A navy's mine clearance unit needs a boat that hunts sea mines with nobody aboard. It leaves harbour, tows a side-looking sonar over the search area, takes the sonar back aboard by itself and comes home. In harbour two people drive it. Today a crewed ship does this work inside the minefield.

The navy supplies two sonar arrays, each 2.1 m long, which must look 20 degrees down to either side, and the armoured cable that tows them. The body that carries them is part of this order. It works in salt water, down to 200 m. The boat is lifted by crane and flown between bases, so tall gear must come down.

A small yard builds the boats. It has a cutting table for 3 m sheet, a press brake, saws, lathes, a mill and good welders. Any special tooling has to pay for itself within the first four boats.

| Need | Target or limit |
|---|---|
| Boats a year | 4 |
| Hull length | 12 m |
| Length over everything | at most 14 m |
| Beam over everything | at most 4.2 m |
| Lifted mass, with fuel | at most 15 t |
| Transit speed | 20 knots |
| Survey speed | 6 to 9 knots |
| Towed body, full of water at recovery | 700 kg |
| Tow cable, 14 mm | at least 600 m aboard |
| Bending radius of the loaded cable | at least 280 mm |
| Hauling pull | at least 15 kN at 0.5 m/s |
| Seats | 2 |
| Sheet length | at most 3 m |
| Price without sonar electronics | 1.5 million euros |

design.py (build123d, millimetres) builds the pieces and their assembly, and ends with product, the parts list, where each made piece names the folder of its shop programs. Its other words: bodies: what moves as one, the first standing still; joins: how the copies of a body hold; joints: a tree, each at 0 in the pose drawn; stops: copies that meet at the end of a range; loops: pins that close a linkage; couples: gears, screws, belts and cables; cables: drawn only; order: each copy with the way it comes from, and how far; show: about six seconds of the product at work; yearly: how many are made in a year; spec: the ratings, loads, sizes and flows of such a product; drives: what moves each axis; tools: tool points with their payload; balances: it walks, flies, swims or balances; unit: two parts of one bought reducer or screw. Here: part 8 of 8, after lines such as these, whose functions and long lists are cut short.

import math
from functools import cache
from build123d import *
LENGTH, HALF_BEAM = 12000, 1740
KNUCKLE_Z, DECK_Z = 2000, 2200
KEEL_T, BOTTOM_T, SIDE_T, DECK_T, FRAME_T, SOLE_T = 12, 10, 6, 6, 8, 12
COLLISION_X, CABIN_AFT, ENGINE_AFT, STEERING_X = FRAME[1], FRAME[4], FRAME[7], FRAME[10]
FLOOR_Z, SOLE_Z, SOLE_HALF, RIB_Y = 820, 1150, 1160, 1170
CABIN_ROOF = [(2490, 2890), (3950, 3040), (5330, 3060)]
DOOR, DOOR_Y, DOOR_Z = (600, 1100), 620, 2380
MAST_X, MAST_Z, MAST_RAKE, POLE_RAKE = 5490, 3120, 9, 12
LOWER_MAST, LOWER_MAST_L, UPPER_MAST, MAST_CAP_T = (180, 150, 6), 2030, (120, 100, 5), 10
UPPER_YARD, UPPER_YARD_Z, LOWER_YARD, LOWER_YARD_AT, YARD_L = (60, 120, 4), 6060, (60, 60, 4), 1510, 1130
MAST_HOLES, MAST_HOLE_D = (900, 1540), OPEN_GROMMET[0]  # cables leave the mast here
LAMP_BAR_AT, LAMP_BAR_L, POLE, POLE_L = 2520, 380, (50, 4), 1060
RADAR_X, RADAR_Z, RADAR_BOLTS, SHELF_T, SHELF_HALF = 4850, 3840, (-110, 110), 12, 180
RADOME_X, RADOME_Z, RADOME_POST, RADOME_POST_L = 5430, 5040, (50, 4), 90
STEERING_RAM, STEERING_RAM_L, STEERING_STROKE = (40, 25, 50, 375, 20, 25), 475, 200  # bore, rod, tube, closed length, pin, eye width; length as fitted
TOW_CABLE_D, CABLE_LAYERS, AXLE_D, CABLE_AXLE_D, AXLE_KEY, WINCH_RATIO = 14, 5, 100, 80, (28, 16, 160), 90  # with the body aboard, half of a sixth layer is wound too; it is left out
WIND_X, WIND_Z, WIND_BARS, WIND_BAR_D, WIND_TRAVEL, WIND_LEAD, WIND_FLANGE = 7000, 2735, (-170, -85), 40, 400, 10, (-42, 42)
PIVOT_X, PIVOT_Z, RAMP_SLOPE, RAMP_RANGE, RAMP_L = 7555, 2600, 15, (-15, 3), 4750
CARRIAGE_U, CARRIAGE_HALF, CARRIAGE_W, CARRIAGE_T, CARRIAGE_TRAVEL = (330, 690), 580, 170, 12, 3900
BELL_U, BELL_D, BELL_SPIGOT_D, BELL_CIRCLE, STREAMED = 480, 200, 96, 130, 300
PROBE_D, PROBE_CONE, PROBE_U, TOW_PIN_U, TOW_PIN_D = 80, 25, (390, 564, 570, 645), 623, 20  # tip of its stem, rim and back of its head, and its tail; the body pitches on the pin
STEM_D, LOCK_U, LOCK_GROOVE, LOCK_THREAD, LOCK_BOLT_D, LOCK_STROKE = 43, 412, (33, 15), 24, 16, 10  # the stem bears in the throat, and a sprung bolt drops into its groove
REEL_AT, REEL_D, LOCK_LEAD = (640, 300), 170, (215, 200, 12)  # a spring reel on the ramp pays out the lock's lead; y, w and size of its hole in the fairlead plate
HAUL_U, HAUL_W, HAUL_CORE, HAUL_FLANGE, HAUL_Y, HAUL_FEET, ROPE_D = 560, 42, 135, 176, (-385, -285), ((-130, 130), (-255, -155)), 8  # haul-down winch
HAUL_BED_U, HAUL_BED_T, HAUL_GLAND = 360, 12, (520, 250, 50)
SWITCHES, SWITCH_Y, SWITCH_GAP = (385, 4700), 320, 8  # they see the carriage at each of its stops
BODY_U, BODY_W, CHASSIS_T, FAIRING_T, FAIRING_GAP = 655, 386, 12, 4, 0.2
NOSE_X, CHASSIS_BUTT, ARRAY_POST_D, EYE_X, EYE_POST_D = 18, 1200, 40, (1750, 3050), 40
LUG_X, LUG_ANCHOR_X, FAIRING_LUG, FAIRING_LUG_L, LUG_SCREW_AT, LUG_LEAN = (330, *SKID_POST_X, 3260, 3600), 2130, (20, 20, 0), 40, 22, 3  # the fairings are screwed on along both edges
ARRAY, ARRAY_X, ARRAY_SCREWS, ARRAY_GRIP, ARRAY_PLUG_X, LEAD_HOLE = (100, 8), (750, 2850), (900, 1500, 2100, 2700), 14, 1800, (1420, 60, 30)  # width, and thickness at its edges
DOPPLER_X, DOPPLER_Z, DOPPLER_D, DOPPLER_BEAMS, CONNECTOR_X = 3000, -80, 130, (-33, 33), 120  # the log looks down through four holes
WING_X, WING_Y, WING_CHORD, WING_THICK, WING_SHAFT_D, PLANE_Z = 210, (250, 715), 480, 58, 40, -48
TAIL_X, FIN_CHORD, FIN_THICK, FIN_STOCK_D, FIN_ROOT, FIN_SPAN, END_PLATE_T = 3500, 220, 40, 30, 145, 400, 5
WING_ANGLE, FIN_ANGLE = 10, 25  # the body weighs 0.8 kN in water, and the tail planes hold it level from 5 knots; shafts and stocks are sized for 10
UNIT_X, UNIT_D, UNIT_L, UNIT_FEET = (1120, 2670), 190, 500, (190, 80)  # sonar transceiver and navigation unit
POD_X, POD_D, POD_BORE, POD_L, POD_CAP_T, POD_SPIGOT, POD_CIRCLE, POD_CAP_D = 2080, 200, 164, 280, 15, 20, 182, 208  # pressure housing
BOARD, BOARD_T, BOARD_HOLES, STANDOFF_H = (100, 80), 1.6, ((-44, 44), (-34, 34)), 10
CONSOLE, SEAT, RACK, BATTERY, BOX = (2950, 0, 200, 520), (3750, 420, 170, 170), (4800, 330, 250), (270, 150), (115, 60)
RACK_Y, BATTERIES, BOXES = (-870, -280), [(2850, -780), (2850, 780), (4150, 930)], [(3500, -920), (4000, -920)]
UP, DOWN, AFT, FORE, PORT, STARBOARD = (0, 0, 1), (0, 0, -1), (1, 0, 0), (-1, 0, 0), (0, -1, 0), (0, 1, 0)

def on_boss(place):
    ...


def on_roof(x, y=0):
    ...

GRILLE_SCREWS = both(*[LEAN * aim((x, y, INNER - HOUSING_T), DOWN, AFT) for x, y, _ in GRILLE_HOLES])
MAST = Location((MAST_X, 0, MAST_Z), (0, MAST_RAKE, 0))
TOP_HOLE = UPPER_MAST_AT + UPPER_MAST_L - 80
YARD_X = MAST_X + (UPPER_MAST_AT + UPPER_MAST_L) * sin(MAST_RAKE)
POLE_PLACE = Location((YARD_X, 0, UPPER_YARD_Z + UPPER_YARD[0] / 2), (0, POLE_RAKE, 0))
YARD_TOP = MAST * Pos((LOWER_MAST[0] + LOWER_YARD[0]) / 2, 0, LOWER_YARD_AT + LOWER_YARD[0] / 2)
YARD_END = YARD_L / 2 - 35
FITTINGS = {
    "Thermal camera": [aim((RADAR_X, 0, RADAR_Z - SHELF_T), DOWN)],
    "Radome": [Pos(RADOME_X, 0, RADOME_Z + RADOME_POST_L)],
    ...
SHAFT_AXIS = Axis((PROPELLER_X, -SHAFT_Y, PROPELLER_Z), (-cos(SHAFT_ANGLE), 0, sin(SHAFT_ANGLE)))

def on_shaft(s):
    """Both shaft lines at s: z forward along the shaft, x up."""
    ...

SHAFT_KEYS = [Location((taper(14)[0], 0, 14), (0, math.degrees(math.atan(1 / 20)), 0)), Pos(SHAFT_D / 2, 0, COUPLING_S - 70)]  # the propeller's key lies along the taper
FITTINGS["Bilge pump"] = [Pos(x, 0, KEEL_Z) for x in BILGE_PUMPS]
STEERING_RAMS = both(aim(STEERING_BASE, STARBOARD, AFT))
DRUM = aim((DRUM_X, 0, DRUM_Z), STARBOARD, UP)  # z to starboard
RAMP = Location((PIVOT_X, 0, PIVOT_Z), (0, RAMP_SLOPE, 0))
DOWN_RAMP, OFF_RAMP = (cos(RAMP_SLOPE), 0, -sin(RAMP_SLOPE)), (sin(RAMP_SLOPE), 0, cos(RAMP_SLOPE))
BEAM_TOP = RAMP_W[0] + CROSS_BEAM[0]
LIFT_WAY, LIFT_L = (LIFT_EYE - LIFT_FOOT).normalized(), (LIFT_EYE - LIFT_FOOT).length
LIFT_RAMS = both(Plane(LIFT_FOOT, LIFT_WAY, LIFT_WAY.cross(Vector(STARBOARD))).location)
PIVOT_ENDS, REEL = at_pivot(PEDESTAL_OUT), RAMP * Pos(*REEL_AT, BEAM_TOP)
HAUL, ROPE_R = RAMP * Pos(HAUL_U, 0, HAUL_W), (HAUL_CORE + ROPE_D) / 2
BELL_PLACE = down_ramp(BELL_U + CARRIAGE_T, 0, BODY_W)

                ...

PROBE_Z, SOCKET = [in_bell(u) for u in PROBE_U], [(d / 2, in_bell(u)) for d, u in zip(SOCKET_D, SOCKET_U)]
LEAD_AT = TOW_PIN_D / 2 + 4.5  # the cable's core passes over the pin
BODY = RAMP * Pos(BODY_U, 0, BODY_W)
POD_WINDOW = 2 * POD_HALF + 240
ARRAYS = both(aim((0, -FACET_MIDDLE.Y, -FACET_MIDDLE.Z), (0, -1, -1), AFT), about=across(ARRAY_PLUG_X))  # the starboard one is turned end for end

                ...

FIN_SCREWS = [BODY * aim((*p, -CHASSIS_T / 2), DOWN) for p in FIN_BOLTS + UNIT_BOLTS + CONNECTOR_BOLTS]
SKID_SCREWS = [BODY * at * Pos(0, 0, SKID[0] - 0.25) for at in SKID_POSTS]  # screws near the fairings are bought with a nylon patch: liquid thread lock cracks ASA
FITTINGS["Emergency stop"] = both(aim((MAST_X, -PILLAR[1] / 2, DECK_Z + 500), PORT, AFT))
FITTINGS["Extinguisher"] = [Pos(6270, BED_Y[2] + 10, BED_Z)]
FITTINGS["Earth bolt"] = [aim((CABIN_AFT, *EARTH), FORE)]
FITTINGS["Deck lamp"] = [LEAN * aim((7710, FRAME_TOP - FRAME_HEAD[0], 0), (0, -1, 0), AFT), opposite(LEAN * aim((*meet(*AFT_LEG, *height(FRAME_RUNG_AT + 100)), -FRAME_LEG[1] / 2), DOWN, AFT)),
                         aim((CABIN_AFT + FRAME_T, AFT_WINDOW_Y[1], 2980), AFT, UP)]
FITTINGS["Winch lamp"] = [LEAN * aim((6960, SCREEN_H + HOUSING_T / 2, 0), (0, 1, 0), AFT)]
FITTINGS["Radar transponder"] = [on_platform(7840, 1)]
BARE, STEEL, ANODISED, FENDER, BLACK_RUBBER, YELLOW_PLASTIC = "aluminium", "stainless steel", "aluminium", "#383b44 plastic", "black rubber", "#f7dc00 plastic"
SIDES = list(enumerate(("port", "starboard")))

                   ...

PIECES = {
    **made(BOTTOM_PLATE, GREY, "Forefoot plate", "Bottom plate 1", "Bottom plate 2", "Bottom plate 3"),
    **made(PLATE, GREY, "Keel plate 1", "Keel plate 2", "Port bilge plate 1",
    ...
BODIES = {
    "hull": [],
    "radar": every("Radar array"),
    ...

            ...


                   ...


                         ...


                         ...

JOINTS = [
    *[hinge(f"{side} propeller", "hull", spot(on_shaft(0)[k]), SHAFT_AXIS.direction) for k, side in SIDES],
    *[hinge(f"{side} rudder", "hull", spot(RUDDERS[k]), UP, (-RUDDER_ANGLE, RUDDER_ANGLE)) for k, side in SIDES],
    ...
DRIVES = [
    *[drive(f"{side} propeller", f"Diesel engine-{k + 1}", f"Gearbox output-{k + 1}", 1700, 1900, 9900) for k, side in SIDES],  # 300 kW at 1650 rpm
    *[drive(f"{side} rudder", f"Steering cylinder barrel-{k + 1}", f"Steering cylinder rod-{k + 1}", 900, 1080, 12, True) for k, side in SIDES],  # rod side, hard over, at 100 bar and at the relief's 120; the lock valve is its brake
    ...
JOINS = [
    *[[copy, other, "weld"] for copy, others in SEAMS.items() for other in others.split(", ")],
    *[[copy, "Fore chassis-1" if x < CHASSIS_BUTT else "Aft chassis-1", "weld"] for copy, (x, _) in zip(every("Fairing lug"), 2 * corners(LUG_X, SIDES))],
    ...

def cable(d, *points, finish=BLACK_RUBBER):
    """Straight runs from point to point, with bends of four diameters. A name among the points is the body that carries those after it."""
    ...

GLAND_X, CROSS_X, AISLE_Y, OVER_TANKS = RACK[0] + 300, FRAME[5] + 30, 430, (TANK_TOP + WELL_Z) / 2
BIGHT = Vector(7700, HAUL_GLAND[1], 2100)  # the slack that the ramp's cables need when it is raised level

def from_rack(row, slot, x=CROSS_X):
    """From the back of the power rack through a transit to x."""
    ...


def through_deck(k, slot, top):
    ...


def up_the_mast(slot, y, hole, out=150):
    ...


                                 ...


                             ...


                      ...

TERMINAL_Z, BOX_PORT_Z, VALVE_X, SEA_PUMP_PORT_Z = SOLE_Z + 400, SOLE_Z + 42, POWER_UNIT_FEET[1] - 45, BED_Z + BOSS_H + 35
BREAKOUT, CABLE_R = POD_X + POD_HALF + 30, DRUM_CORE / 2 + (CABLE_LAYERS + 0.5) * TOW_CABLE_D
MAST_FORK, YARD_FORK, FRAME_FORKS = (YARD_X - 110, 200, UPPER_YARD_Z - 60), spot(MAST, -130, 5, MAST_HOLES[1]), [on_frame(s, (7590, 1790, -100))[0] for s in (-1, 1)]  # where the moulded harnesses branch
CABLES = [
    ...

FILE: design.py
    cable(6, *from_rack(1, 6, CROSS_X + 130), (CROSS_X + 130, -600, 1610), *through_deck(0, 4, 1850), (6200, -1275, 1850), (MAST_X - 70, -1275, 1850), (MAST_X - 70, -400, 1850), (MAST_X, -160, 1850), on_fitting("Emergency stop", 0, 0, -34, 28)),
    cable(6, on_fitting("Emergency stop", 0, 34, 0, 28), *[(MAST_X + 125, s * 158, DECK_Z + 500) for s in (-1, 1)], on_fitting("Emergency stop", 1, 34, 0, 28)),
    cable(6, (RACK[0] + 100, RACK_Y[1], SOLE_Z + 1200), (RACK[0] + 100, RACK_Y[1], 2500), (CABIN_AFT - 20, 200, 2500), (CABIN_AFT - 20, DOOR_Y - DOOR[0] / 2 + 20, 2500), (CABIN_AFT + FRAME_T + 19, DOOR_Y - DOOR[0] / 2 + 20, 2500)),

    *[cable(12, *from_rack(2, slot, CROSS_X + 160), (CROSS_X + 160, s * 600, 1610), *through_deck((s + 1) // 2, 5, 1880), (6400, s * 1286, 1960), (7200, s * 1286, 2100), *on_frame(s, (7300, 0, -130), (7380, 1000, -80), (7590, 1650, -55)), FRAME_FORKS[s > 0])
      for s, slot in ((-1, 5), (1, 6))],
    *[cable(6, fork, (p.X, fork.Y, p.Z), p) for name, k, r in (("Beacon", 0, 22), ("Satellite aerial", 2, 75), ("Satellite aerial", 3, -75), ("Satellite aerial", 4, -75), ("Stub aerial", 0, -27))
      for fork, p in [(FRAME_FORKS[r < 0], on_fitting(name, k, 0, r, 30))]],
    cable(6, FRAME_FORKS[0], on_fitting("Satellite aerial", 2, 190, 95, 0), on_fitting("Floodlight", 0, -130, 0, 50), on_fitting("Floodlight", 0, -50, 0, 50)),
    cable(6, FRAME_FORKS[0], on_fitting("Deck lamp", 0, 0, -120, 50), on_fitting("Deck lamp", 0, 0, -45, 50)),
    cable(6, FRAME_FORKS[1], on_fitting("Deck lamp", 1, -150, 0, 50), on_fitting("Deck lamp", 1, -50, 0, 50)),
    cable(6, *on_frame(-1, (7380, 1000, -80), (7200, 900, -80)), on_fitting("Winch lamp", 0, 100, 0, 40), on_fitting("Winch lamp", 0, 32, 0, 40)),
    cable(6, YARD_FORK, spot(MAST, -130, -200, MAST_HOLES[1] - 150), spot(MAST, -130, -200, 100), (CABIN_ROOF[2][0] + 25, -260, 2980), on_fitting("Deck lamp", 2, 0, -45, 60)),
    # Forestay and signal halyards
    cable(5, (RADAR_X - SHELF_HALF + 15, 120, RADAR_Z - SHELF_T), spot(on_roof(3700, 120)), finish=STEEL),
    *[cable(4, spot(YARD_TOP, 0, y, -LOWER_YARD[0]), spot(MAST, LOWER_MAST[0] / 2 + 2, 50, 450), finish="white plastic") for y in (140, 500)],
    cable(14, *from_rack(3, 2, CROSS_X + 230), (CROSS_X + 230, AISLE_Y, 1500), (7800, AISLE_Y, 1500), (7950, 250, 1500), *through_deck(3, 0, 1950), BIGHT,  # the haul-down winch, with a bight for the ramp's swing
          "ramp", spot(RAMP, *HAUL_GLAND[:2], -150), spot(RAMP, *HAUL_GLAND[:2], HAUL_W), spot(HAUL, 0, 180, 0)),
    *[cable(6, (VALVE_X + 50, 120, 1400), (VALVE_X + 50, 120, 1540), *through_deck(3, slot, 1950), BIGHT + (0, y, 0), "ramp", spot(RAMP, HAUL_GLAND[0], HAUL_GLAND[1] + y, -150),
            *[spot(RAMP, *p) for p in ((HAUL_GLAND[0], HAUL_GLAND[1] + y, -20), *way)]) for slot, y, way in (  # the carriage switches
        (2, 15, [(SWITCHES[0] + 70, SWITCH_Y, 10), (SWITCHES[0] + 20, SWITCH_Y, 10)]), (6, -15, [(700, 172, BEAM_TOP + 4), (SWITCHES[1] - 130, 172, BEAM_TOP + 4), (SWITCHES[1] - 70, SWITCH_Y, 10), (SWITCHES[1] - 20, SWITCH_Y, 10)]))],
    cable(6, (VALVE_X + 50, 150, 1400), (VALVE_X + 50, 150, 1540), *through_deck(3, 4, 1950), BIGHT - (15, 0, 0), "ramp", *[spot(RAMP, HAUL_GLAND[0] + 15, HAUL_GLAND[1], w) for w in (-150, -10)], spot(on_boss(REEL), -40, 0, 8)),
    cable(8, "ramp", spot(on_boss(REEL), 0, -REEL_D / 2, 120), "carriage", *[spot(RAMP, u, LOCK_LEAD[0], w) for u, w in ((730, 100), (730, LOCK_LEAD[1]), (LOCK_U, LOCK_LEAD[1]), (LOCK_U, 520))], spot(RAMP, LOCK_U, 25, 520)),  # the probe lock
    # Mast
    cable(10, *up_the_mast(0, -5, MAST_HOLES[0]), (RADAR_X + 215, -5, RADAR_Z + 200)),
    cable(8, *up_the_mast(1, 5, MAST_HOLES[0]), (RADAR_X + 400, 230, RADAR_Z + 60), (RADAR_X + 200, 230, RADAR_Z - 100), on_fitting("Thermal camera", 0, 0, 0, 150) + (0, 118, 0)),
    cable(8, *up_the_mast(2, -5, MAST_HOLES[1], 130), spot(MAST, -130, -230, MAST_HOLES[1]), (RADOME_X + 80, -230, RADOME_Z + 30), on_fitting("Radome", 0, 80, -200, 0)),
    cable(8, *up_the_mast(3, 5, MAST_HOLES[1], 130)),
    cable(6, YARD_FORK, on_fitting("Horn", 0, 25, 0, 100)),
    cable(12, *up_the_mast(4, 0, TOP_HOLE, 130), MAST_FORK),
    cable(6, MAST_FORK, (YARD_X - 80, YARD_END, UPPER_YARD_Z - 60), on_fitting("Lamp", 3, 0, 0, 40) - (32, 0, 0)),
    *[cable(6, MAST_FORK, (YARD_X - 110, 0.9 * p.Y, p.Z), p - (22, 0, 0)) for p in [on_fitting("Whip aerial", k, 0, 0, 30) for k in range(3)]],
    cable(6, MAST_FORK, (YARD_X - 80, 0, UPPER_YARD_Z + 50), spot(POLE_PLACE, -32, 0, 120), spot(POLE_PLACE, -36, 0, POLE_L), on_fitting("Wind sensor", 0, -25, 0, 15)),
    cable(6, MAST_FORK, on_fitting("Lamp", 2, -90, 0, 150), on_fitting("Lamp", 2, -90, 0, 40), on_fitting("Lamp", 2, -32, 0, 40)),
    *[cable(6, YARD_FORK, spot(MAST, -125, s * 140, MAST_HOLES[1]), spot(YARD_TOP, -50, s * 140, 15), spot(YARD_TOP, -50, s * (YARD_END - 60), 15), on_fitting("Lamp", k, -32, 0, 40)) for k, s in enumerate((-1, 1))],
    # Towed body
    cable(8, "tow probe", spot(BELL_PLACE, LEAD_AT, 0, SOCKET[1][1] - 10), spot(BELL_PLACE, LEAD_AT, 0, in_bell(TOW_PIN_U)),  # the core, with a bight for the probe's swing
          *in_body((CONNECTOR_X - 108, 0, 48), (CONNECTOR_X - 74, 0, 26), (CONNECTOR_X - 60, 0, 26))),
    cable(8, *in_body((CONNECTOR_X + 45, 0, 26), (700, 0, 26), (780, 0, 100), (UNIT_X[0] - UNIT_L / 2, 0, 100))),
    *[cable(8, "sonar body", *[spot(BODY * at, ARRAY_PLUG_X, 0, z) for z in (-35, -120)], *in_body((ARRAY_PLUG_X + 100, s * LEAD_HOLE[1], -13), (LEAD_HOLE[0] - 9, s * LEAD_HOLE[1], -13),
            (LEAD_HOLE[0] - 9, s * LEAD_HOLE[1], 100), (UNIT_X[0] + UNIT_L / 2, s * LEAD_HOLE[1], 100))) for s, at in zip((-1, 1), ARRAYS)],
    cable(8, *in_body((UNIT_X[0] + UNIT_L / 2, 0, 100), (1550, 0, 100), (EYE_X[0], 50, 50), (POD_X - POD_WINDOW / 2 + 30, 0, 0), (POD_X - POD_L / 2 + POD_SPIGOT + STANDOFF_H, 0, 0))),
    cable(8, *in_body((POD_X - POD_L / 2 + POD_SPIGOT + STANDOFF_H + 10, 0, 0), (BREAKOUT, 0, 0))),
    *[cable(6, *in_body((BREAKOUT, 0, 0), (BREAKOUT + 25, 0, 0), *way)) for way in (
        [(BREAKOUT + 70, 50, 60), (UNIT_X[1] - UNIT_L / 2, 50, 100)],
        [(BREAKOUT + 70, 101, 20), (2920, 101, 20), (TAIL_X - 200, 0, 50), (TAIL_X - 55, 0, 50)],
        *[[(BREAKOUT + 60, s * 14, -35), (2900, s * 14, -35), (TAIL_X - 150, s * 50, -45), (TAIL_X - 55, s * 50, -45)] for s in (-1, 1)],
        [(BREAKOUT + 50, 14, -70), (2890, 14, -150), (DOPPLER_X - DOPPLER_D / 2, 14, -150)],
        [(BREAKOUT + 50, 14, -145), (POD_X - POD_WINDOW / 2, 14, -145), (700, 14, -145), (WING_X + 200, 100, PLANE_Z), (WING_X + 200, 38, PLANE_Z)])],
    # Bonds from the chassis to the pressure housing, the wing and the fins, which the anodes guard with it
    cable(4, *in_body((POD_X, 125, CHASSIS_T / 2), (POD_X, 125, 40), (POD_X, 92, 40)), finish="green rubber"),
    cable(4, *in_body((WING_X - 50, 95, -CHASSIS_T / 2), (WING_X - 50, 95, PLANE_Z)), "wing", spot(BODY, WING_X - WING_SHAFT_D / 2, 95, PLANE_Z), finish="green rubber"),
    *[cable(4, *in_body((TAIL_X - 70, s * 104, -CHASSIS_T / 2), (TAIL_X - 70, s * 104, PLANE_Z)), f"{side} plane", spot(BODY, TAIL_X - FIN_STOCK_D / 2, s * 104, PLANE_Z), finish="green rubber") for k, side in SIDES for s in [2 * k - 1]],
    cable(4, *in_body((TAIL_X - 70, 30, CHASSIS_T / 2), (TAIL_X - 70, 30, 109)), "fin", spot(BODY, TAIL_X - FIN_STOCK_D / 2, 0, 109), finish="green rubber"),
]

# ---- Order of assembly
UNDER_RAMP, UP_RAMP, UP_SHAFT, DOWN_SHAFT = -Vector(OFF_RAMP), -Vector(DOWN_RAMP), SHAFT_AXIS.direction, -SHAFT_AXIS.direction
INBOARD = (STARBOARD, PORT)


def put(way, travel, *copies):
    """Copies that go in side by side, from this way; or along several moves."""
    return {"put": list(copies), **({"from": xyz(way), "travel": travel} if travel else {"path": [xyz(move) for move in way]} if way else {})}


def move(way, travel): return Vector(way) * travel
def one_by_one(way, travel, *copies): return [put(way, travel, copy) for copy in copies]
def group(name, *steps): return {"group": name, "steps": list(steps)}


ORDER = [
    put(None, 0, "Keel plate 1-1"),
    *one_by_one(UP, 1500, "Keel plate 2-1", "Keel plate 2-2", "Cabin floor 1-1", "Cabin floor 2-1", "Cabin bulkhead-1", *every("Engine floor"), "Engine bulkhead-1",
                "Aft frame 1-1", "Aft frame 2-1", "Aft frame 3-1"), *one_by_one(DOWN, 450, *every("Stringer")), put(PORT, 1500, "Bottom plate 1-1"),
    put(STARBOARD, 1500, "Bottom plate 1-2"), put(PORT, 1500, "Bottom plate 2-1"), put(STARBOARD, 1500, "Bottom plate 2-2"), put(PORT, 1500, "Bottom plate 3-1"),
    put(STARBOARD, 1500, "Bottom plate 3-2"), put(PORT, 2000, "Forefoot plate-1"), put(STARBOARD, 2000, "Forefoot plate-2"),
    *one_by_one(UP, 2000, *every("Bow frame"), *every("Collision bulkhead"), "Forefoot floor 1-1", "Forefoot floor 2-1", *every("Strut floor")), *one_by_one(PORT, 2000, "Port bilge plate 1-1", "Port bilge plate 2-1"),
    *one_by_one(STARBOARD, 2000, "Starboard bilge plate 1-1", "Starboard bilge plate 2-1"), *one_by_one(UP, 1500, *every("Bilge plate 3")),
    put(PORT, 2000, "Chine flat 1-1"), put(STARBOARD, 2000, "Chine flat 1-2"), put(PORT, 450, "Chine flat 2-1"), put(STARBOARD, 450, "Chine flat 2-2"),
    *one_by_one(UP, 1500, *every("Chine flat 3"), *every("Chine flat 4"), *every("Cabin rib 1"), *every("Cabin rib 2"), *every("Wing bulkhead"), *every("Side frame 1")[:-2],
                *every("Side frame 2"), *every("Side frame 3"), *every("Lifting frame 1"), *every("Lifting frame 2")), put([move(AFT, 150), move(UP, 1000)], 0, *every("Silencer")),
    put(UP, 1500, *every("Side frame 1")[-2:]),
    *one_by_one(PORT, 2000, "Port topside 1-1", "Port topside 2-1"), *one_by_one(STARBOARD, 2000, "Starboard topside 1-1", "Starboard topside 2-1"),
    *one_by_one(UP, 1500, *every("Topside 3"), *every("Topside 4"), *every("Topside 5")), put([move(STARBOARD, 20), move(UP, 1000)], 0, "Discharge-1", "Discharge-3", "Discharge-5"),
    put([move(PORT, 20), move(UP, 1000)], 0, "Discharge-2", "Discharge-4", "Discharge-6"),
    *one_by_one(UP, 250, "Port gunwale 1-1", "Port gunwale 2-1", "Starboard gunwale 1-1", "Starboard gunwale 2-1"), put(PORT, 350, "Gunwale 3-1"), put(STARBOARD, 350, "Gunwale 3-2"),
    *one_by_one(UP, 2000, *every("Gunwale 4"), *every("Gunwale 5"), "Transom-1", *every("Transom wing")), put(AFT, 300, *every("Exhaust outlet")),
    *one_by_one(UP, 1000, *every("Outlet end"), *every("Exhaust spigot")), put(AFT, 50, *every("Anode")), put(AFT, 150, "Generator outlet-1"),
    put(PORT, 100, "Silencer drain-1", "Topside rib-1"), put(STARBOARD, 100, "Silencer drain-2", "Topside rib-2"),
    *one_by_one(UP, 2000, *every("Deck pillar"), *every("Engine bed"), *every("Bed pad")), put(DOWN_SHAFT, 3000, *every("Stern tube")), put(PORT, 1000, "Bracket strut-1"),
    put(STARBOARD, 1000, "Bracket strut-2"), put(PORT, 1000, "Bracket boss-1"), put(STARBOARD, 1000, "Bracket boss-2"),
    *one_by_one(UP, 2000, *every("Rudder trunk"), *every("Trunk knee"), *every("Trunk web"), *every("Steering post"), "Steering lug-1", "Steering lug-2"),
    put((0.7071, 0.7071, 0), 2000, "Steering lug-3"), put((0.7071, -0.7071, 0), 2000, "Steering lug-4"),
    *one_by_one(UP, 2000, *every("Sea strainer"), "Tracking head-1", "Boss-24", "Boss-25", "Boss-26", "Boss-27", "Boss-30", "Boss-43", *every("Bilge pump"), "Sea water pump-1"),
    put([move(FORE, 60), move(UP, 2000)], 0, "Cable transit-5", "Cable transit-7", "Cable transit-8"), put([move(AFT, 60), move(UP, 2000)], 0, *every("hose transits")),
    *one_by_one(UP, 1500, "Port sole-1", "Starboard sole-1", "Deck hatch-9", *every("sole grommets")),
    put([move(FORE, 60), move(UP, 1000)], 0, "Cable transit-1", "Cable transit-2", "Cable transit-3", "Cable transit-4", "Cable transit-6"), put(UP, 1000, "Boss-31"),
    put([move(FORE, 35), move(UP, 1000)], 0, "Earth bolt with thread lock-1"),
    group("port tank",
        put(None, 0, "Fuel tank shell-1"), *one_by_one(UP, 1000, "Fuel tank baffle-1", "Fuel tank end-1", "Fuel tank end-3", "Fuel tank top-1", "Fuel pickup-1", "Tank cleaning port-1"), put(DOWN, 100, "Tank drain-1")),
    put(UP, 1500, "@port tank"),
    group("starboard tank",
        put(None, 0, "Fuel tank shell-2"), *one_by_one(UP, 1000, "Fuel tank baffle-2", "Fuel tank end-2", "Fuel tank end-4", "Fuel tank top-2", "Fuel pickup-2", "Tank cleaning port-2"), put(DOWN, 100, "Tank drain-2")),
    put(UP, 1500, "@starboard tank"),
    put(DOWN_SHAFT, 1000, "Shaft bearing-1", "Shaft bearing-2"), put([move(DOWN_SHAFT, 220), move(DOWN, 350)], 0, "Shaft bearing-3", "Shaft bearing-4"),
    put([move(UP_SHAFT, 60), move(UP, 1500)], 0, *every("Shaft seal")),
    group("port shaft",
        put(None, 0, "Propeller shaft-1"), put(axis(on_shaft(0)[0] * SHAFT_KEYS[0], AFT), 1000, "Shaft key-1"), *one_by_one(DOWN_SHAFT, 200, "Port propeller-1", "Propeller nut-1")),
    put(DOWN_SHAFT, 4000, "@port shaft"),
    group("starboard shaft",
        put(None, 0, "Propeller shaft-2"), put(axis(on_shaft(0)[1] * SHAFT_KEYS[0], AFT), 1000, "Shaft key-2"), *one_by_one(DOWN_SHAFT, 200, "Starboard propeller-1", "Propeller nut-2")),
    put(DOWN_SHAFT, 4500, "@starboard shaft"),
    put(axis(on_shaft(0)[0], AFT), 1500, "Shaft key-3", "Shaft key-4"), put([move(UP_SHAFT, 150), move(UP, 1500)], 0, *every("Shaft coupling")), put(UP, 1500, *every("Engine mount")),
    put(UP, 1500, *every("mount bolts")),
    put(UP, 2000, "Diesel engine-1", "Gearbox output-1"), put(UP, 2000, "Diesel engine-2", "Gearbox output-2"),
    put([move(DOWN_SHAFT, 60), move(UP, 1500)], 0, "Screw M12 with thread lock-1", "Screw M12 with thread lock-2", "Screw M12 with thread lock-7", "Screw M12 with thread lock-8"),
    *[put([move(DOWN_SHAFT, 60), move(way, 60), move(UP, 170), move(way, -110), move(UP, 1500)], 0, *every("coupling screws")[k:k + 2]) for way, k in ((STARBOARD, 2), (PORT, 4))],
    put(UP, 1500, "Generator-1"), put(UP, 1500, *every("Flange lock nut M20")),
    *[put([move(AFT, 150), move(way, 250), move(UP, 1500)], 0, copy) for copy, way in zip(every("Port exhaust riser", "Starboard exhaust riser"), INBOARD)],
    *[put([move(way, -50), *path, move(UP, 1500)], 0, *every("brace screws")[first + k:first + 4:2]) for k, way in enumerate(INBOARD)
      for first, path in ((0, [move(FORE, 45), move(UP, 250), move(AFT, 200)]), (4, [move(AFT, 45)]))],
    *one_by_one(UP, 1500, "Hydraulic power unit-1", *every("power unit bolts"), *every("Rudder seal"), "Rudder bush-1", "Rudder bush-2"),
    put(DOWN, 1000, "Rudder bush-3", "Rudder bush-4"),
    group("port rudder",
        put(None, 0, "Rudder stock-1"), put(PORT, 50, "Rudder blade-1")), put(DOWN, 1500, "@port rudder"),
    group("starboard rudder",
        put(None, 0, "Rudder stock-2"), put(STARBOARD, 50, "Rudder blade-2")), put(DOWN, 1500, "@starboard rudder"),
    put([move(AFT, 20), move(UP, 1000)], 0, "Tiller key-1"), put([move(FORE, 20), move(UP, 1000)], 0, "Tiller key-2"),
    *one_by_one(UP, 1000, *every("Tiller"), *every("stock keepers"), *every("stock bolts")),
    put([move(PORT, 60), move(UP, 1000)], 0, "Steering cylinder barrel-1", "Steering cylinder rod-1"),
    put([move(STARBOARD, 60), move(UP, 1000)], 0, "Steering cylinder barrel-2", "Steering cylinder rod-2"), put(UP, 1000, *every("steering base bolts")),
    put([move(DOWN, 25), move(PORT, 100), move(UP, 1000)], 0, *every("steering base nuts")),
    *one_by_one(UP, 1500, *every("tiller bolts"), "Extinguisher-1", *every("pillar caps", "Deck girder", "Slipway girder"), *every("Deck beam")[:2]),
    *[put([move(UP, 120), move(way, 250), move(UP, 1500)], 0, copy) for copy, way in zip(every("Deck beam")[2:], INBOARD)],
    group("port foredeck",
        put(None, 0, "Foredeck 1-1"), put(DOWN, 100, "Bollard pad-1")), put(UP, 100, "@port foredeck"),
    group("starboard foredeck",
        put(None, 0, "Foredeck 1-2"), put(DOWN, 100, "Bollard pad-2")), put(UP, 100, "@starboard foredeck"),
    *one_by_one(UP, 1000, *every("Margin deck"), "Winch deck-1", *every("Engine deck")), *one_by_one(UP, 1500, *every("Slot wall 1"), *every("Slot wall 2")), put(UP, 2500, "Slipway 1-2"),
    *one_by_one(UP, 1000, "Slipway 1-1", *every("Engine hatch"), *every("Quarter deck"), *every("Aft deck")),
    *one_by_one(UP, 1500, *every("Well wall 1"), *every("Well wall 2"), *every("Well wall 3"), *every("Side deck 1"),
                *every("Side deck 2"), *every("Gunwale cap 1")), put(PORT, 500, "Gunwale cap 2-1"), put(STARBOARD, 500, "Gunwale cap 2-2"),
    group("port stern cap",
        put(None, 0, "Gunwale cap 3-1"), put(PORT, 200, "Bollard pad-3")), put(UP, 1000, "@port stern cap"),
    group("starboard stern cap",
        put(None, 0, "Gunwale cap 3-2"), put(STARBOARD, 200, "Bollard pad-4")), put(UP, 1000, "@starboard stern cap"),
    *one_by_one(UP, 1000, *every("Stern coaming"), *every("deck hatches", "tank hatches"), *every("Fire damper"), "Extractor fan-1", "Cable transit-9", "Cable transit-10", "Cable transit-11", "Cable transit-12", "Cable transit-13",
                *every("Fuel filler"), *every("Bollard")), put(PORT, 100, "Chainplate-1"), put(STARBOARD, 100, "Chainplate-2"), put(UP, 1000, "Chainplate-3", "Chainplate-4"),
    put(PORT, 150, "Lifting lug-1", "Lifting lug-3"), put(STARBOARD, 150, "Lifting lug-2", "Lifting lug-4"),
    *one_by_one(UP, 2000, "Lifting lug-5", "Lifting lug-6", "Lifting lug-7", "Lifting lug-8", *every("Discharge guard"), *every("Winch foundation"), *every("Pivot pedestal"),
                "Pedestal web-1", *every("Pedestal knee"), *every("Slipway lug"), "Helm console-1", *every("Seat"), "Computer rack-1", "Power rack-1", *every("Battery bank"),
                "Air conditioner-1", "Transformer-1"),
    group("controller 1",
        put(None, 0, "Controller box-1"), put(FORE, 50, "Roof grommet-4"), put(AFT, 50, "Roof grommet-5"),
        *one_by_one(UP, 100, "Standoff-1", "Standoff-2", "Standoff-3", "Standoff-4", "Controller board-1", "Board screw-1", "Board screw-2", "Board screw-3", "Board screw-4",
                    "Controller box lid-1", *every("lid screws")[:4])), put(UP, 2000, "@controller 1"),
    group("controller 2",
        put(None, 0, "Controller box-2"), put(FORE, 50, "Roof grommet-6"), put(AFT, 50, "Roof grommet-7"),
        *one_by_one(UP, 100, "Standoff-5", "Standoff-6", "Standoff-7", "Standoff-8", "Controller board-2", "Board screw-5", "Board screw-6", "Board screw-7", "Board screw-8",
                    "Controller box lid-2", *every("lid screws")[4:])), put(UP, 2000, "@controller 2"),
    put(UP, 2000, *every("Outfit bolt with thread lock")), put(UP, 350, "Emergency stop-3"),
    *one_by_one(UP, 1000, "Cabin back-1", "Cabin front-1", *every("Cabin side 1"), *every("Cabin side 2")), put([move(AFT, 100), move(UP, 1500)], 0, "Cabin fan-1"),
    group("fore roof",
        put(None, 0, "Roof 1-1"), put(PORT, 2500, *every("Roof beam"))), put(UP, 200, "@fore roof"),
    *one_by_one(UP, 300, "Roof 2-1", *every("Eave"), *every("Roof cheek")), put((-0.0145, 0, 0.9999), 50, "Deck hatch-8"), put((0.7071, 0, 0.7071), 2000, "Cabin door-1"),
    *one_by_one(UP, 1000, "Camera pedestal-1", "Pedestal cap-1", *every("Housing inside")), put(PORT, 1000, *every("grille bosses")[::2]), put(STARBOARD, 1000, *every("grille bosses")[1::2]),
    *one_by_one(UP, 1000, *every("Housing front"), *every("Housing outside"), *every("Leg outside"),
                *every("Leg inside"), *every("Leg back")), put((-0.9959, 0.0126, 0.0897), 2000, "Housing cap-1"),
    put((-0.9959, -0.0126, 0.0897), 2500, "Housing cap-2"), *one_by_one(UP, 1000, *every("Frame fore leg"), *every("Frame aft leg")), put(PORT, 1000, "Frame head-1"),
    put(STARBOARD, 1000, "Frame head-2"), put(PORT, 1000, "Frame rung-1"), put(STARBOARD, 1000, "Frame rung-2"),
    *one_by_one(UP, 2000, *every("Frame platform"), "Outrigger-1", *every("Winch screen")), put((-0.5774, 0.5774, 0.5774), 3500, "Screen end-1"),
    put((-0.5774, -0.5774, 0.5774), 3500, "Screen end-2"), *one_by_one(UP, 2000, *every("Grab handle"), *every("Roof rail")),
    put([move(STARBOARD, 150), move(AFT, 7000)], 0, "Guard rail-1"), put([move(PORT, 150), move(AFT, 7000)], 0, "Guard rail-2"),
    put((0.5774, 0.5774, 0.5774), 3500, *every("Pillar web")), put([move(UP, 100), move(AFT, 150), move(UP, 2000)], 0, *every("Tank air pipe")), put(AFT, 7000, "Pillar tie-1"),
    *one_by_one(UP, 2500, "Mast pillar-1", "Pillar flange-1", *every("hinges on the pillar"), "Boss-15", "Boss-16", "Boss-17", "Boss-18", "Boss-19", "Boss-20",
                "Boss-21", "Boss-22", "Boss-23", "Boss-35", "Boss-36"), put(PORT, 2000, "Boss-28", "Boss-32"), put(STARBOARD, 2000, "Boss-29"),
    put([move(PORT, 100), move(UP, 2000)], 0, "Boss-33"), put([move(AFT, 150), move(UP, 2000)], 0, "Boss-34"),
    *one_by_one(DOWN, 2500, "Port bow fender-1", "Starboard bow fender-1", "Port shoulder fender-1", "Starboard shoulder fender-1"), put(UP, 3000, *every("Midship fender"), "Rest pad-1"),
    *one_by_one(AFT, 2500, *every("Quarter fender"), *every("Fender riser"), *every("Stern buffer")), put((-0.1022, 0, 0.9948), 1500, "Roof grommet-1", "Roof grommet-2"),
    put([move((0.1022, 0, -0.9948), 350), move(PORT, 2000)], 0, "Roof grommet-3"), put((-0.2211, -0.9694, 0.1066), 1000, "Side window gasket-1"),
    put((-0.2211, 0.9694, 0.1066), 1000, "Side window gasket-2"), put((-0.2211, -0.9694, 0.1066), 1000, "Side window-1"), put((-0.2211, 0.9694, 0.1066), 1000, "Side window-2"),
    *one_by_one(FORE, 2500, *every("Windscreen gasket"), *every("Windscreen")), *one_by_one(AFT, 7000, *every("Aft window gasket"), *every("Aft window")),
    group("winch",
        group("port cheek",
            put(None, 0, "Winch cheek-1"), put(PORT, 100, "Winch foot-1"), put(PORT, 200, "Winch gusset-1", "Winch gusset-3"), put(UP, 1000, "Drum bearing housing-1", "Drum bearing ring-1"),
            put(STARBOARD, 100, "Bolt M16 with thread lock-9", "Bolt M16 with thread lock-11", "Bolt M16 with thread lock-13", "Bolt M16 with thread lock-15",
                        "Bolt M16 with thread lock-17", "Bolt M16 with thread lock-19", "Bolt M16 with thread lock-21", "Bolt M16 with thread lock-23"),
            put(UP, 150, "Level wind motor-1", "Level wind motor output-1"),
            put(STARBOARD, 100, "Screw M8 with nylon patch-9", "Screw M8 with nylon patch-11", "Screw M8 with nylon patch-13", "Screw M8 with nylon patch-15")),
        put(None, 0, "@port cheek"),
        group("drum",
            put(None, 0, "Drum tube-1"), *one_by_one(UP, 1000, *every("Drum flange")), put(axis(DRUM, STARBOARD), 1000, "Drum core-1"), put(axis(DRUM, PORT), 1000, "Drum core-2"),
            put(PORT, 50, "Cable axle-1"), put(STARBOARD, 50, "Drive axle-1"),
            put(PORT, 200, "Cable clamp-1"), {"put": ["Tow cable-1"], "in_place": "wound"}), put(STARBOARD, 150, "@drum"),
        group("level wind",
            put(None, 0, "Level wind block-1"), put(STARBOARD, 100, *every("Level wind bush")), put(AFT, 100, *every("bush screws")),
            *one_by_one(UP, 150, *every("Guide sleeve"), *every("Guide roller"), "Guide tie-1", *every("guide bolts")),
            put(STARBOARD, 1000, "Level wind nut-1", "Level wind screw-1"), *one_by_one(STARBOARD, 1500, *every("ball nut screws"), *every("Level wind bar")),
            put(PORT, 100, "Level wind buffer-1"), put(STARBOARD, 100, "Level wind buffer-2")), put(STARBOARD, 1500, "@level wind"),
        put(UP, 500, "Drum key-1"),
        group("starboard cheek",
            put(None, 0, "Winch cheek-2"), put(STARBOARD, 100, "Winch foot-2"), put(STARBOARD, 200, "Winch gusset-2", "Winch gusset-4"), put(UP, 1000, "Winch reducer housing-1", "Winch reducer output-1", "Winch reducer input-1"),
            put(PORT, 100, "Bolt M16 with thread lock-10", "Bolt M16 with thread lock-12", "Bolt M16 with thread lock-14", "Bolt M16 with thread lock-16",
                        "Bolt M16 with thread lock-18", "Bolt M16 with thread lock-20", "Bolt M16 with thread lock-22", "Bolt M16 with thread lock-24"),
            put(UP, 150, "Screw bearing housing-1", "Screw bearing ring-1"),
            put(PORT, 100, "Screw M8 with nylon patch-10", "Screw M8 with nylon patch-12", "Screw M8 with nylon patch-14", "Screw M8 with nylon patch-16")),
        put(STARBOARD, 250, "@starboard cheek"),
        put(PORT, 400, "Bolt M16 with thread lock-25", "Bolt M16 with thread lock-27"),
        put(STARBOARD, 450, "Bolt M16 with thread lock-26", "Bolt M16 with thread lock-28"),
        put(STARBOARD, 100, "Winch motor stator-1", "Winch motor rotor-1", "Winch brake and encoder-1"), put(STARBOARD, 450, *every("motor screws")),
        put(PORT, 300, "Slip ring stator-1", "Slip ring rotor-1"), put(PORT, 300, *every("slip ring screws"))), put([move(FORE, 150), move(UP, 2500)], 0, "@winch"),
    put(UP, 2500, "Foundation bolt with thread lock-5", "Foundation bolt with thread lock-6", "Foundation bolt with thread lock-9", "Foundation bolt with thread lock-10", "Foundation bolt with thread lock-12"),
    put([move(UP, 65), move(PORT, 100), move(UP, 2500)], 0, "Foundation bolt with thread lock-7"), put([move(UP, 65), move(FORE, 100), move(UP, 2500)], 0, "Foundation bolt with thread lock-8"),
    put([move(UP, 65), move(OFF_RAMP, 2500)], 0, "Foundation bolt with thread lock-11"), put(UP, 2500, "Lift cylinder barrel-1", "Lift cylinder rod-1"),
    put(UP, 2500, "Lift cylinder barrel-2", "Lift cylinder rod-2"), put([move(PORT, 75), move(UP, 2500)], 0, "Ram pin-1"),
    put([move(STARBOARD, 75), move(UP, 2500)], 0, "Ram pin-2"),
    *[put([move(way, 30), move(UP, 2500)], 0, copy) for copy, way in zip(every("foot pin keepers"), INBOARD)],
    put([move(STARBOARD, 40), move(UP, 2500)], 0, "Keeper bolt with thread lock-1"), put([move(PORT, 40), move(UP, 2500)], 0, "Keeper bolt with thread lock-2"),
    group("ramp",
        put(None, 0, "Roller beam-1"), put(UNDER_RAMP, 1000, *every("Cross beam")), *one_by_one(OFF_RAMP, 1500, "Roller beam-2", *every("Hold-down lip")),
        *one_by_one(OFF_RAMP, 2000, *every("Ramp side 2"), *every("Ramp side 1")), put(PORT, 50, "Ramp hub-1"), put(STARBOARD, 50, "Ramp hub-2"),
        put(OFF_RAMP, 1500, *every("Top rail")), *one_by_one(UNDER_RAMP, 1500, *every("Bottom rail"), "Float top-1", "Float keel-1", "Float end-1"), put(OFF_RAMP, 500, "Ramp end-1"),
        put(DOWN_RAMP, 500, *every("Chute rib")), put(OFF_RAMP, 500, "Cable chute-1"),
        put(UNDER_RAMP, 1500, *every("Ramp lug"), "Haul-down bed-1"), *one_by_one(OFF_RAMP, 500, *every("Sheave cheek")), put([move(UP_RAMP, 200), move(OFF_RAMP, 500)], 0, "Sheave-1"),
        put(OFF_RAMP, 500, "Sheave axle-1"), put([move(UNDER_RAMP, 30), move(UP_RAMP, 200), move(OFF_RAMP, 500)], 0, "Lock nut M16-13"),
        put(OFF_RAMP, 500, "Haul-down winch-1", "Haul-down drum-1"), put(UNDER_RAMP, 500, *every("haul-down screws")),
        *one_by_one(OFF_RAMP, 1500, *every("Stop lug"), *every("switch bosses", "reel boss", "Carriage switch", "Cable reel", "Stop pad", "Edge float")), put(DOWN_RAMP, 500, "Ramp nose-1"),
        put(OFF_RAMP, 500, *every("Roller")), put(PORT, 1000, *every("Roller axle")), put(STARBOARD, 1000, *every("roller nuts")),
        put(PORT, 150, "Ramp bush-1"), put(STARBOARD, 150, "Ramp bush-2"), put(PORT, 100, "Carriage shoe-1", "Carriage shoe-3"), put(STARBOARD, 100, "Carriage shoe-2", "Carriage shoe-4"),
        group("carriage",
            put(None, 0, "Carriage plate-1"), *one_by_one(UNDER_RAMP, 200, "Rope lug-1", "Rope fork-1"), put(PORT, 500, "Bolt M10 with thread lock-9"), put(STARBOARD, 1000, "Lock nut M10-5"),
            *one_by_one(OFF_RAMP, 1000, "Fairlead plate-1", *every("Fairlead knee"), *every("Buffer post"), *every("Post cap"), *every("Wing buffer"), "Cross bar-1", *every("cross bar screws")),
            put(DOWN_RAMP, 350, "Bell mouth-1"), put(UP_RAMP, 300, *every("bell bolts"))), put(OFF_RAMP, 150, "@carriage"),
        *one_by_one(UNDER_RAMP, 2000, *every("Shoe washer"), *every("shoe bolts"))), put(UP, 3000, "@ramp"),
    group("head roller",
        put(None, 0, "Head roller shell-1"), put(PORT, 150, "Head roller disc-1", "Head roller disc-3"), put(STARBOARD, 150, "Head roller disc-2", "Head roller disc-4"),
        put(PORT, 150, "Head roller hub-1"), put(STARBOARD, 150, "Head roller hub-2"), put(PORT, 1000, "Head roller shell-2"), put(UP, 1000, *every("Head roller rim")),
        put(PORT, 150, "Head roller bush-1"), put(STARBOARD, 150, "Head roller bush-2")), put(UP, 2000, "@head roller"),
    put([move(PORT, 880), move(UP, 260), move(AFT, 280), move(STARBOARD, 350), move(UP, 1500)], 0, "Pivot pin-1"), put(UP, 1500, *every("Pivot keeper")),  # the pin backs into the housing, so the grilles follow it
    *[put([move(axis(GRILLE_SCREWS[k]), 55), move(way, 345), move(UP, 2500)], 0, *every(name)[k::2]) for name in ("Air grille", "grille screws") for k, way in enumerate(INBOARD)],
    put([move(PORT, 35), move(UP, 1500)], 0, "Keeper bolt with thread lock-7", "Keeper bolt with thread lock-9", "Keeper bolt with thread lock-11"),
    put([move(STARBOARD, 35), move(UP, 1500)], 0, "Keeper bolt with thread lock-8", "Keeper bolt with thread lock-10", "Keeper bolt with thread lock-12"),
    put([move(PORT, 75), move(FORE, 100), move(UP, 2500)], 0, "Ram pin-3"), put([move(STARBOARD, 75), move(FORE, 100), move(UP, 2500)], 0, "Ram pin-4"),
    *[put([move(way, 10), move(FORE, 120), move(UP, 2500)], 0, copy) for copy, way in zip(every("head pin keepers"), INBOARD)], put([move(STARBOARD, 40), move(AFT, 3500)], 0, "Keeper bolt with thread lock-3"),
    put([move(PORT, 40), move(AFT, 3500)], 0, "Keeper bolt with thread lock-4"),
    group("mast",
        put(None, 0, "Mast flange-1"), *one_by_one(UP, 100, *every("hinges on the mast"), "Lower mast-1", "Mast cap-1", "Upper mast-1", "Upper yard-1"), put(PORT, 1500, "Lower yard-1"),
        *one_by_one(UP, 3500, "Lamp bar-1", "Top pole-1", "Radar shelf-1"), put(PORT, 500, "Shelf bracket-1"), put(STARBOARD, 500, "Shelf bracket-2"), put(UP, 2500, "Radome shelf-1"),
        put(PORT, 1000, "Radome bracket-1"), put(STARBOARD, 1000, "Radome bracket-2"), put(UP, 2500, "Radome post-1"),
        put(PORT, 1000, "Boss-1", "Boss-3", "Boss-6", "Boss-13"),
        put(UP, 3000, "Boss-2", "Boss-4", "Boss-5", "Boss-7", "Boss-8", "Boss-9", "Boss-11", "Boss-12", "Boss-14"),
        put(STARBOARD, 100, "Boss-10"), put(PORT, 1000, "Radar pedestal-1", "Radar array-1"), put(DOWN, 1000, *every("radar bolts")),
        put([move(axis(MAST, FORE), 25), move(PORT, 1000)], 0, "Mast grommet-1"), put(axis(MAST, FORE), 2000, "Mast grommet-2", "Mast grommet-3"), put(DOWN, 1000, "Thermal camera-1"),
        put(UP, 2500, "Radome-1"), put([move(DOWN, 290), move(PORT, 1000)], 0, "Horn-1"), put(UP, 1500, "Whip aerial-1", "Whip aerial-2"), put(DOWN, 3000, "Whip aerial-3"),
        put([move(axis(MAST), 115), move(PORT, 100)], 0, "Lamp-1"), put(axis(MAST), 2500, "Lamp-2"), put([move(axis(MAST), 115), move(UP, 1500)], 0, "Lamp-3"),
        put(DOWN, 3000, "Lamp-4"), put([move(axis(MAST), 335), move(PORT, 450)], 0, "Day shape-1"), put([move(axis(MAST), 335), move(STARBOARD, 450)], 0, "Day shape-2"),
        put(axis(MAST), 2000, "Day shape-3"), put(UP, 50, "Wind sensor-1")), put(UP, 1000, "@mast"),
    put([move(DOWN, 55), move(PORT, 2500)], 0, "Bolt M16 with thread lock-1", "Bolt M16 with thread lock-2", "Bolt M16 with thread lock-3", "Bolt M16 with thread lock-4",
                "Bolt M16 with thread lock-6", "Bolt M16 with thread lock-7", "Bolt M16 with thread lock-8"),
    put([move(DOWN, 55), move(STARBOARD, 2000)], 0, "Bolt M16 with thread lock-5"), put(PORT, 2000, *every("mast hinge bolt")), put(STARBOARD, 2000, "Lock nut M16-15"),
    put(UP, 4500, "Camera pan base-1", "Camera pan head-1", "Camera tilt head-1"), put([move(DOWN, 40), move(PORT, 2000)], 0, *every("camera screws")),
    put((-0.1022, 0, 0.9948), 4500, "Satellite aerial-1", "Satellite aerial-2"),
    *one_by_one(UP, 3500, "Satellite aerial-3", "Satellite aerial-4", "Satellite aerial-5", "Stub aerial-1", "Beacon-1", "Ensign-1"),
    put((0.8601, 0.071, 0.5051), 4500, "Floodlight-1"), put(PORT, 2000, "Emergency stop-1"), put(STARBOARD, 2000, "Emergency stop-2"),
    *[put([move(axis(at), out), way], 0, copy) for copy, at, out, way in zip(every("Floodlight")[1:], FITTINGS["Deck lamp"], (30, 30, 230), (move(PORT, 2000), move(UP, 4000), move(PORT, 2500)))],
    put(axis(FITTINGS["Winch lamp"][0]), 1000, "Winch lamp-1"), put(UP, 3500, "Radar transponder-1"),
    group("body",
        put(None, 0, "Fore chassis-1"), *one_by_one(OFF_RAMP, 1500, "Aft chassis-1", *every("Eye post", "anode bosses")), put(UP_RAMP, 1000, *every("Body web")), put(OFF_RAMP, 500, *every("Fairing lug")[:2 * len(LUG_X)]),
        *one_by_one(UNDER_RAMP, 1000, "Fore keel-1", "Aft keel-1", *every("Skid post"), "Boss-39", *every("Array post", "Body foot")), put(UNDER_RAMP, 500, *every("Fairing lug")[2 * len(LUG_X):]),
        put([move(PORT, 90), move(UNDER_RAMP, 500)], 0, "Wing actuator-1", "Wing actuator output-1"), put(OFF_RAMP, 1500, "Plane actuator-3", "Plane actuator output-3"),
        *one_by_one(OFF_RAMP, 1000, "Sonar transceiver-1", "Navigation unit-1", "Tow connector-1", *every("Body anode")), put(UNDER_RAMP, 500, "Doppler head-1"),
        put(UNDER_RAMP, 1000, *every("chassis screws")[:len(FIN_SCREWS)]), put(UNDER_RAMP, 100, "Plane actuator-1", "Plane actuator output-1"),
        put(UNDER_RAMP, 150, "Plane actuator-2", "Plane actuator output-2"), put(OFF_RAMP, 1500, *every("chassis screws")[len(FIN_SCREWS):]),
        put(PORT, 500, "Saddle-3", "Saddle-4"),
        group("pressure housing",
            put(None, 0, "Pressure tube-1"),
            group("board cap",
                put(None, 0, "Pressure cap-1"), put(OFF_RAMP, 200, "Cap seal-1"), put(UP_RAMP, 100, "Penetrator-1"),
                *one_by_one(DOWN_RAMP, 50, *every("body standoffs"), "Controller board-3", *every("body board screws"))), put(UP_RAMP, 100, "@board cap"),
            group("plain cap",
                put(None, 0, "Pressure cap-2"), put(OFF_RAMP, 200, "Cap seal-2"), put(DOWN_RAMP, 100, "Penetrator-2")), put(DOWN_RAMP, 100, "@plain cap"),
            put(UP_RAMP, 100, "Cap screw with thread lock-1", "Cap screw with thread lock-3", "Cap screw with thread lock-5", "Cap screw with thread lock-7",
                        "Cap screw with thread lock-9", "Cap screw with thread lock-11"),
            put(DOWN_RAMP, 100, "Cap screw with thread lock-2", "Cap screw with thread lock-4", "Cap screw with thread lock-6", "Cap screw with thread lock-8",
                        "Cap screw with thread lock-10", "Cap screw with thread lock-12")), put(OFF_RAMP, 1000, "@pressure housing"),

        *one_by_one(OFF_RAMP, 1000, "Saddle-1", "Saddle-2", *every("saddle bolts")), put(UNDER_RAMP, 1500, *every("saddle nuts")), *one_by_one(OFF_RAMP, 500, *every("Upper float")),
        group("belly",
            put(None, 0, "Lower fairing-1"), put(OFF_RAMP, 500, *every("Lower float"))), put(UNDER_RAMP, 1500, "@belly"),
        put((-0.183, -0.7071, -0.683), 150, "Sonar array-1"), put((-0.183, 0.7071, -0.683), 150, "Sonar array-2"),
        put((-0.183, -0.7071, -0.683), 150, *every("array screws")[::2]),
        put((-0.183, 0.7071, -0.683), 150, *every("array screws")[1::2]),
        put(UNDER_RAMP, 1000, "Skid-1"), *[put(axis(at), 200, copy) for copy, at in zip(every("Skid screw with nylon patch"), SKID_SCREWS)],
        *one_by_one(OFF_RAMP, 1500, "Upper fairing-1", *every("Eye bolt with nylon patch")), *[put(axis(at), 200, copy) for copy, at in zip(every("Fairing screw with nylon patch"), on_lugs(2))],
        group("wing shaft",
            put(None, 0, "Wing shaft-1"), put(DOWN_RAMP, 50, "Wing key-1")), put(PORT, 1000, "@wing shaft"),
        put(UNDER_RAMP, 1000, "Set screw with thread lock-4"),
        group("port wing",
            put(None, 0, "Wing-1"), put(OFF_RAMP, 200, "Wing tip-1")), put(PORT, 350, "@port wing"),
        group("starboard wing",
            put(None, 0, "Wing-2"), put(OFF_RAMP, 200, "Wing tip-2")), put(STARBOARD, 350, "@starboard wing"),
        put(OFF_RAMP, 250, "Wing pin-1"), put(UNDER_RAMP, 1500, "Wing pin-2"),
        group("port plane",
            put(None, 0, "Tail fin-1"), put(OFF_RAMP, 150, "Plane tip-1"), put(STARBOARD, 250, "Fin stock-1"), put(OFF_RAMP, 100, "Fin pin-1"), put(DOWN_RAMP, 200, "Fin key-1")),
        put(PORT, 1000, "@port plane"),
        group("starboard plane",
            put(None, 0, "Tail fin-2"), put(OFF_RAMP, 150, "Plane tip-2"), put(PORT, 250, "Fin stock-2"), put(UNDER_RAMP, 150, "Fin pin-2"), put(UP_RAMP, 100, "Fin key-2")),
        put(STARBOARD, 1000, "@starboard plane"),
        put(UNDER_RAMP, 150, *every("plane set screws")),
        group("fin",
            put(None, 0, "Tail fin-3"), put(OFF_RAMP, 1000, "Fin stock-3"), put(STARBOARD, 50, "Fin pin-3"), put(DOWN_RAMP, 200, "Fin key-3")), put(OFF_RAMP, 1500, "@fin"),
        put(PORT, 1000, "Set screw with thread lock-3"),
        group("probe",
            put(None, 0, "Tow probe-1"), put(UP_RAMP, 100, "Bend restrictor-1"), {"put": ["Cable socket-1"], "in_place": "poured"}), put(UP_RAMP, 500, "@probe"),
        put(PORT, 1000, "Tow pin-1"), put(STARBOARD, 1000, "Lock nut M16-14")), put(DOWN_RAMP, 5000, "@body"),
    put(OFF_RAMP, 3000, "Probe lock-1", "Probe lock bolt-1"),
]

product = {
    "name": "Unmanned mine countermeasure surface vessel",
    "yearly": 4,
    "pieces": PIECES,
    "bodies": BODIES,
    "joins": JOINS,
    "joints": JOINTS,
    "stops": [*[{"joint": "level wind", "at": s * WIND_TRAVEL, "between": ["Level wind block-1", f"Level wind buffer-{k}"]} for k, s in ((1, -1), (2, 1))],
              {"joint": "carriage", "at": 0, "between": ["Carriage shoe-1", "Stop pad-1"]}, {"joint": "carriage", "at": CARRIAGE_TRAVEL, "between": ["Carriage shoe-3", "Stop pad-3"]},
              {"joint": "tow probe", "at": 0, "between": ["Tow probe-1", "Bell mouth-1"]}],
    "loops": [*[{"between": [f"{side} steering rod", f"{side} rudder"], "at": afloat(spot(STEERING_RAMS[k], STEERING_RAM_L, 0, 0)), "axis": UP} for k, side in SIDES],
              *[{"between": [f"{side} lift rod", "ramp"], "at": afloat(spot(LIFT_RAMS[k], LIFT_L, 0, 0)), "axis": STARBOARD} for k, side in SIDES]],
    "couples": [{"follows": "winch rotor", "drive": "tow drum", "ratio": WINCH_RATIO, "between": ["Winch reducer input-1", "Winch reducer output-1"], "unit": True},
                {"follows": "level wind screw", "drive": "level wind", "ratio": -360 / WIND_LEAD, "between": ["Level wind screw-1", "Level wind nut-1"], "unit": True},
                {"follows": "carriage", "drive": "tow drum", "ratio": math.radians(CABLE_R), "cable": True},  # while the probe is in the bell mouth; at the lower stop the carriage stays and the cable runs on
                {"follows": "haul-down drum", "drive": "carriage", "ratio": -math.degrees(1 / ROPE_R), "cable": True}],  # round the sheave, an idler like the rollers
    "drives": DRIVES,
    "tools": [{"on": "Bell mouth-1", "at": afloat(spot(BELL_PLACE)), "payload_kg": 700}],  # the body, flooded
    "balances": True,
    "cables": CABLES,
    "order": ORDER,
    "show": [{"move": {"port propeller": 720, "starboard propeller": -720, "port rudder": 30, "starboard rudder": 30, "radar": 180, "camera pan": 120, "camera tilt": 20, "ramp": -10}, "seconds": 1.5},
             {"move": {"port propeller": 1440, "starboard propeller": -1440, "port rudder": -30, "starboard rudder": -30, "radar": 360, "camera pan": 180, "camera tilt": -15, "ramp": RAMP_RANGE[1]}, "seconds": 1.5},
             {"move": {"port propeller": 2160, "starboard propeller": -2160, "port rudder": 0, "starboard rudder": 0, "radar": 540, "ramp": 0, "tow drum": 200, "level wind": 8}, "seconds": 1.5},
             {"move": {"port propeller": 2880, "starboard propeller": -2880, "radar": 720, "tow drum": math.degrees(CARRIAGE_TRAVEL / CABLE_R) - 0.01, "level wind": 23}, "seconds": 2.5},
             {"move": {"port propeller": 3240, "starboard propeller": -3240, "radar": 810, "sonar body": 12, "probe lock": LOCK_STROKE}, "seconds": 1},
             {"move": {"port propeller": 3600, "starboard propeller": -3600, "radar": 900, "tow probe": STREAMED, "wing": -WING_ANGLE, "port plane": 20, "starboard plane": 20, "fin": 20}, "seconds": 1}],
    "spec": {"grams": 12200000,  # an estimate: 13.6 t in working order, less 1.4 t of fuel
             "size": [LENGTH, None, None]},
}
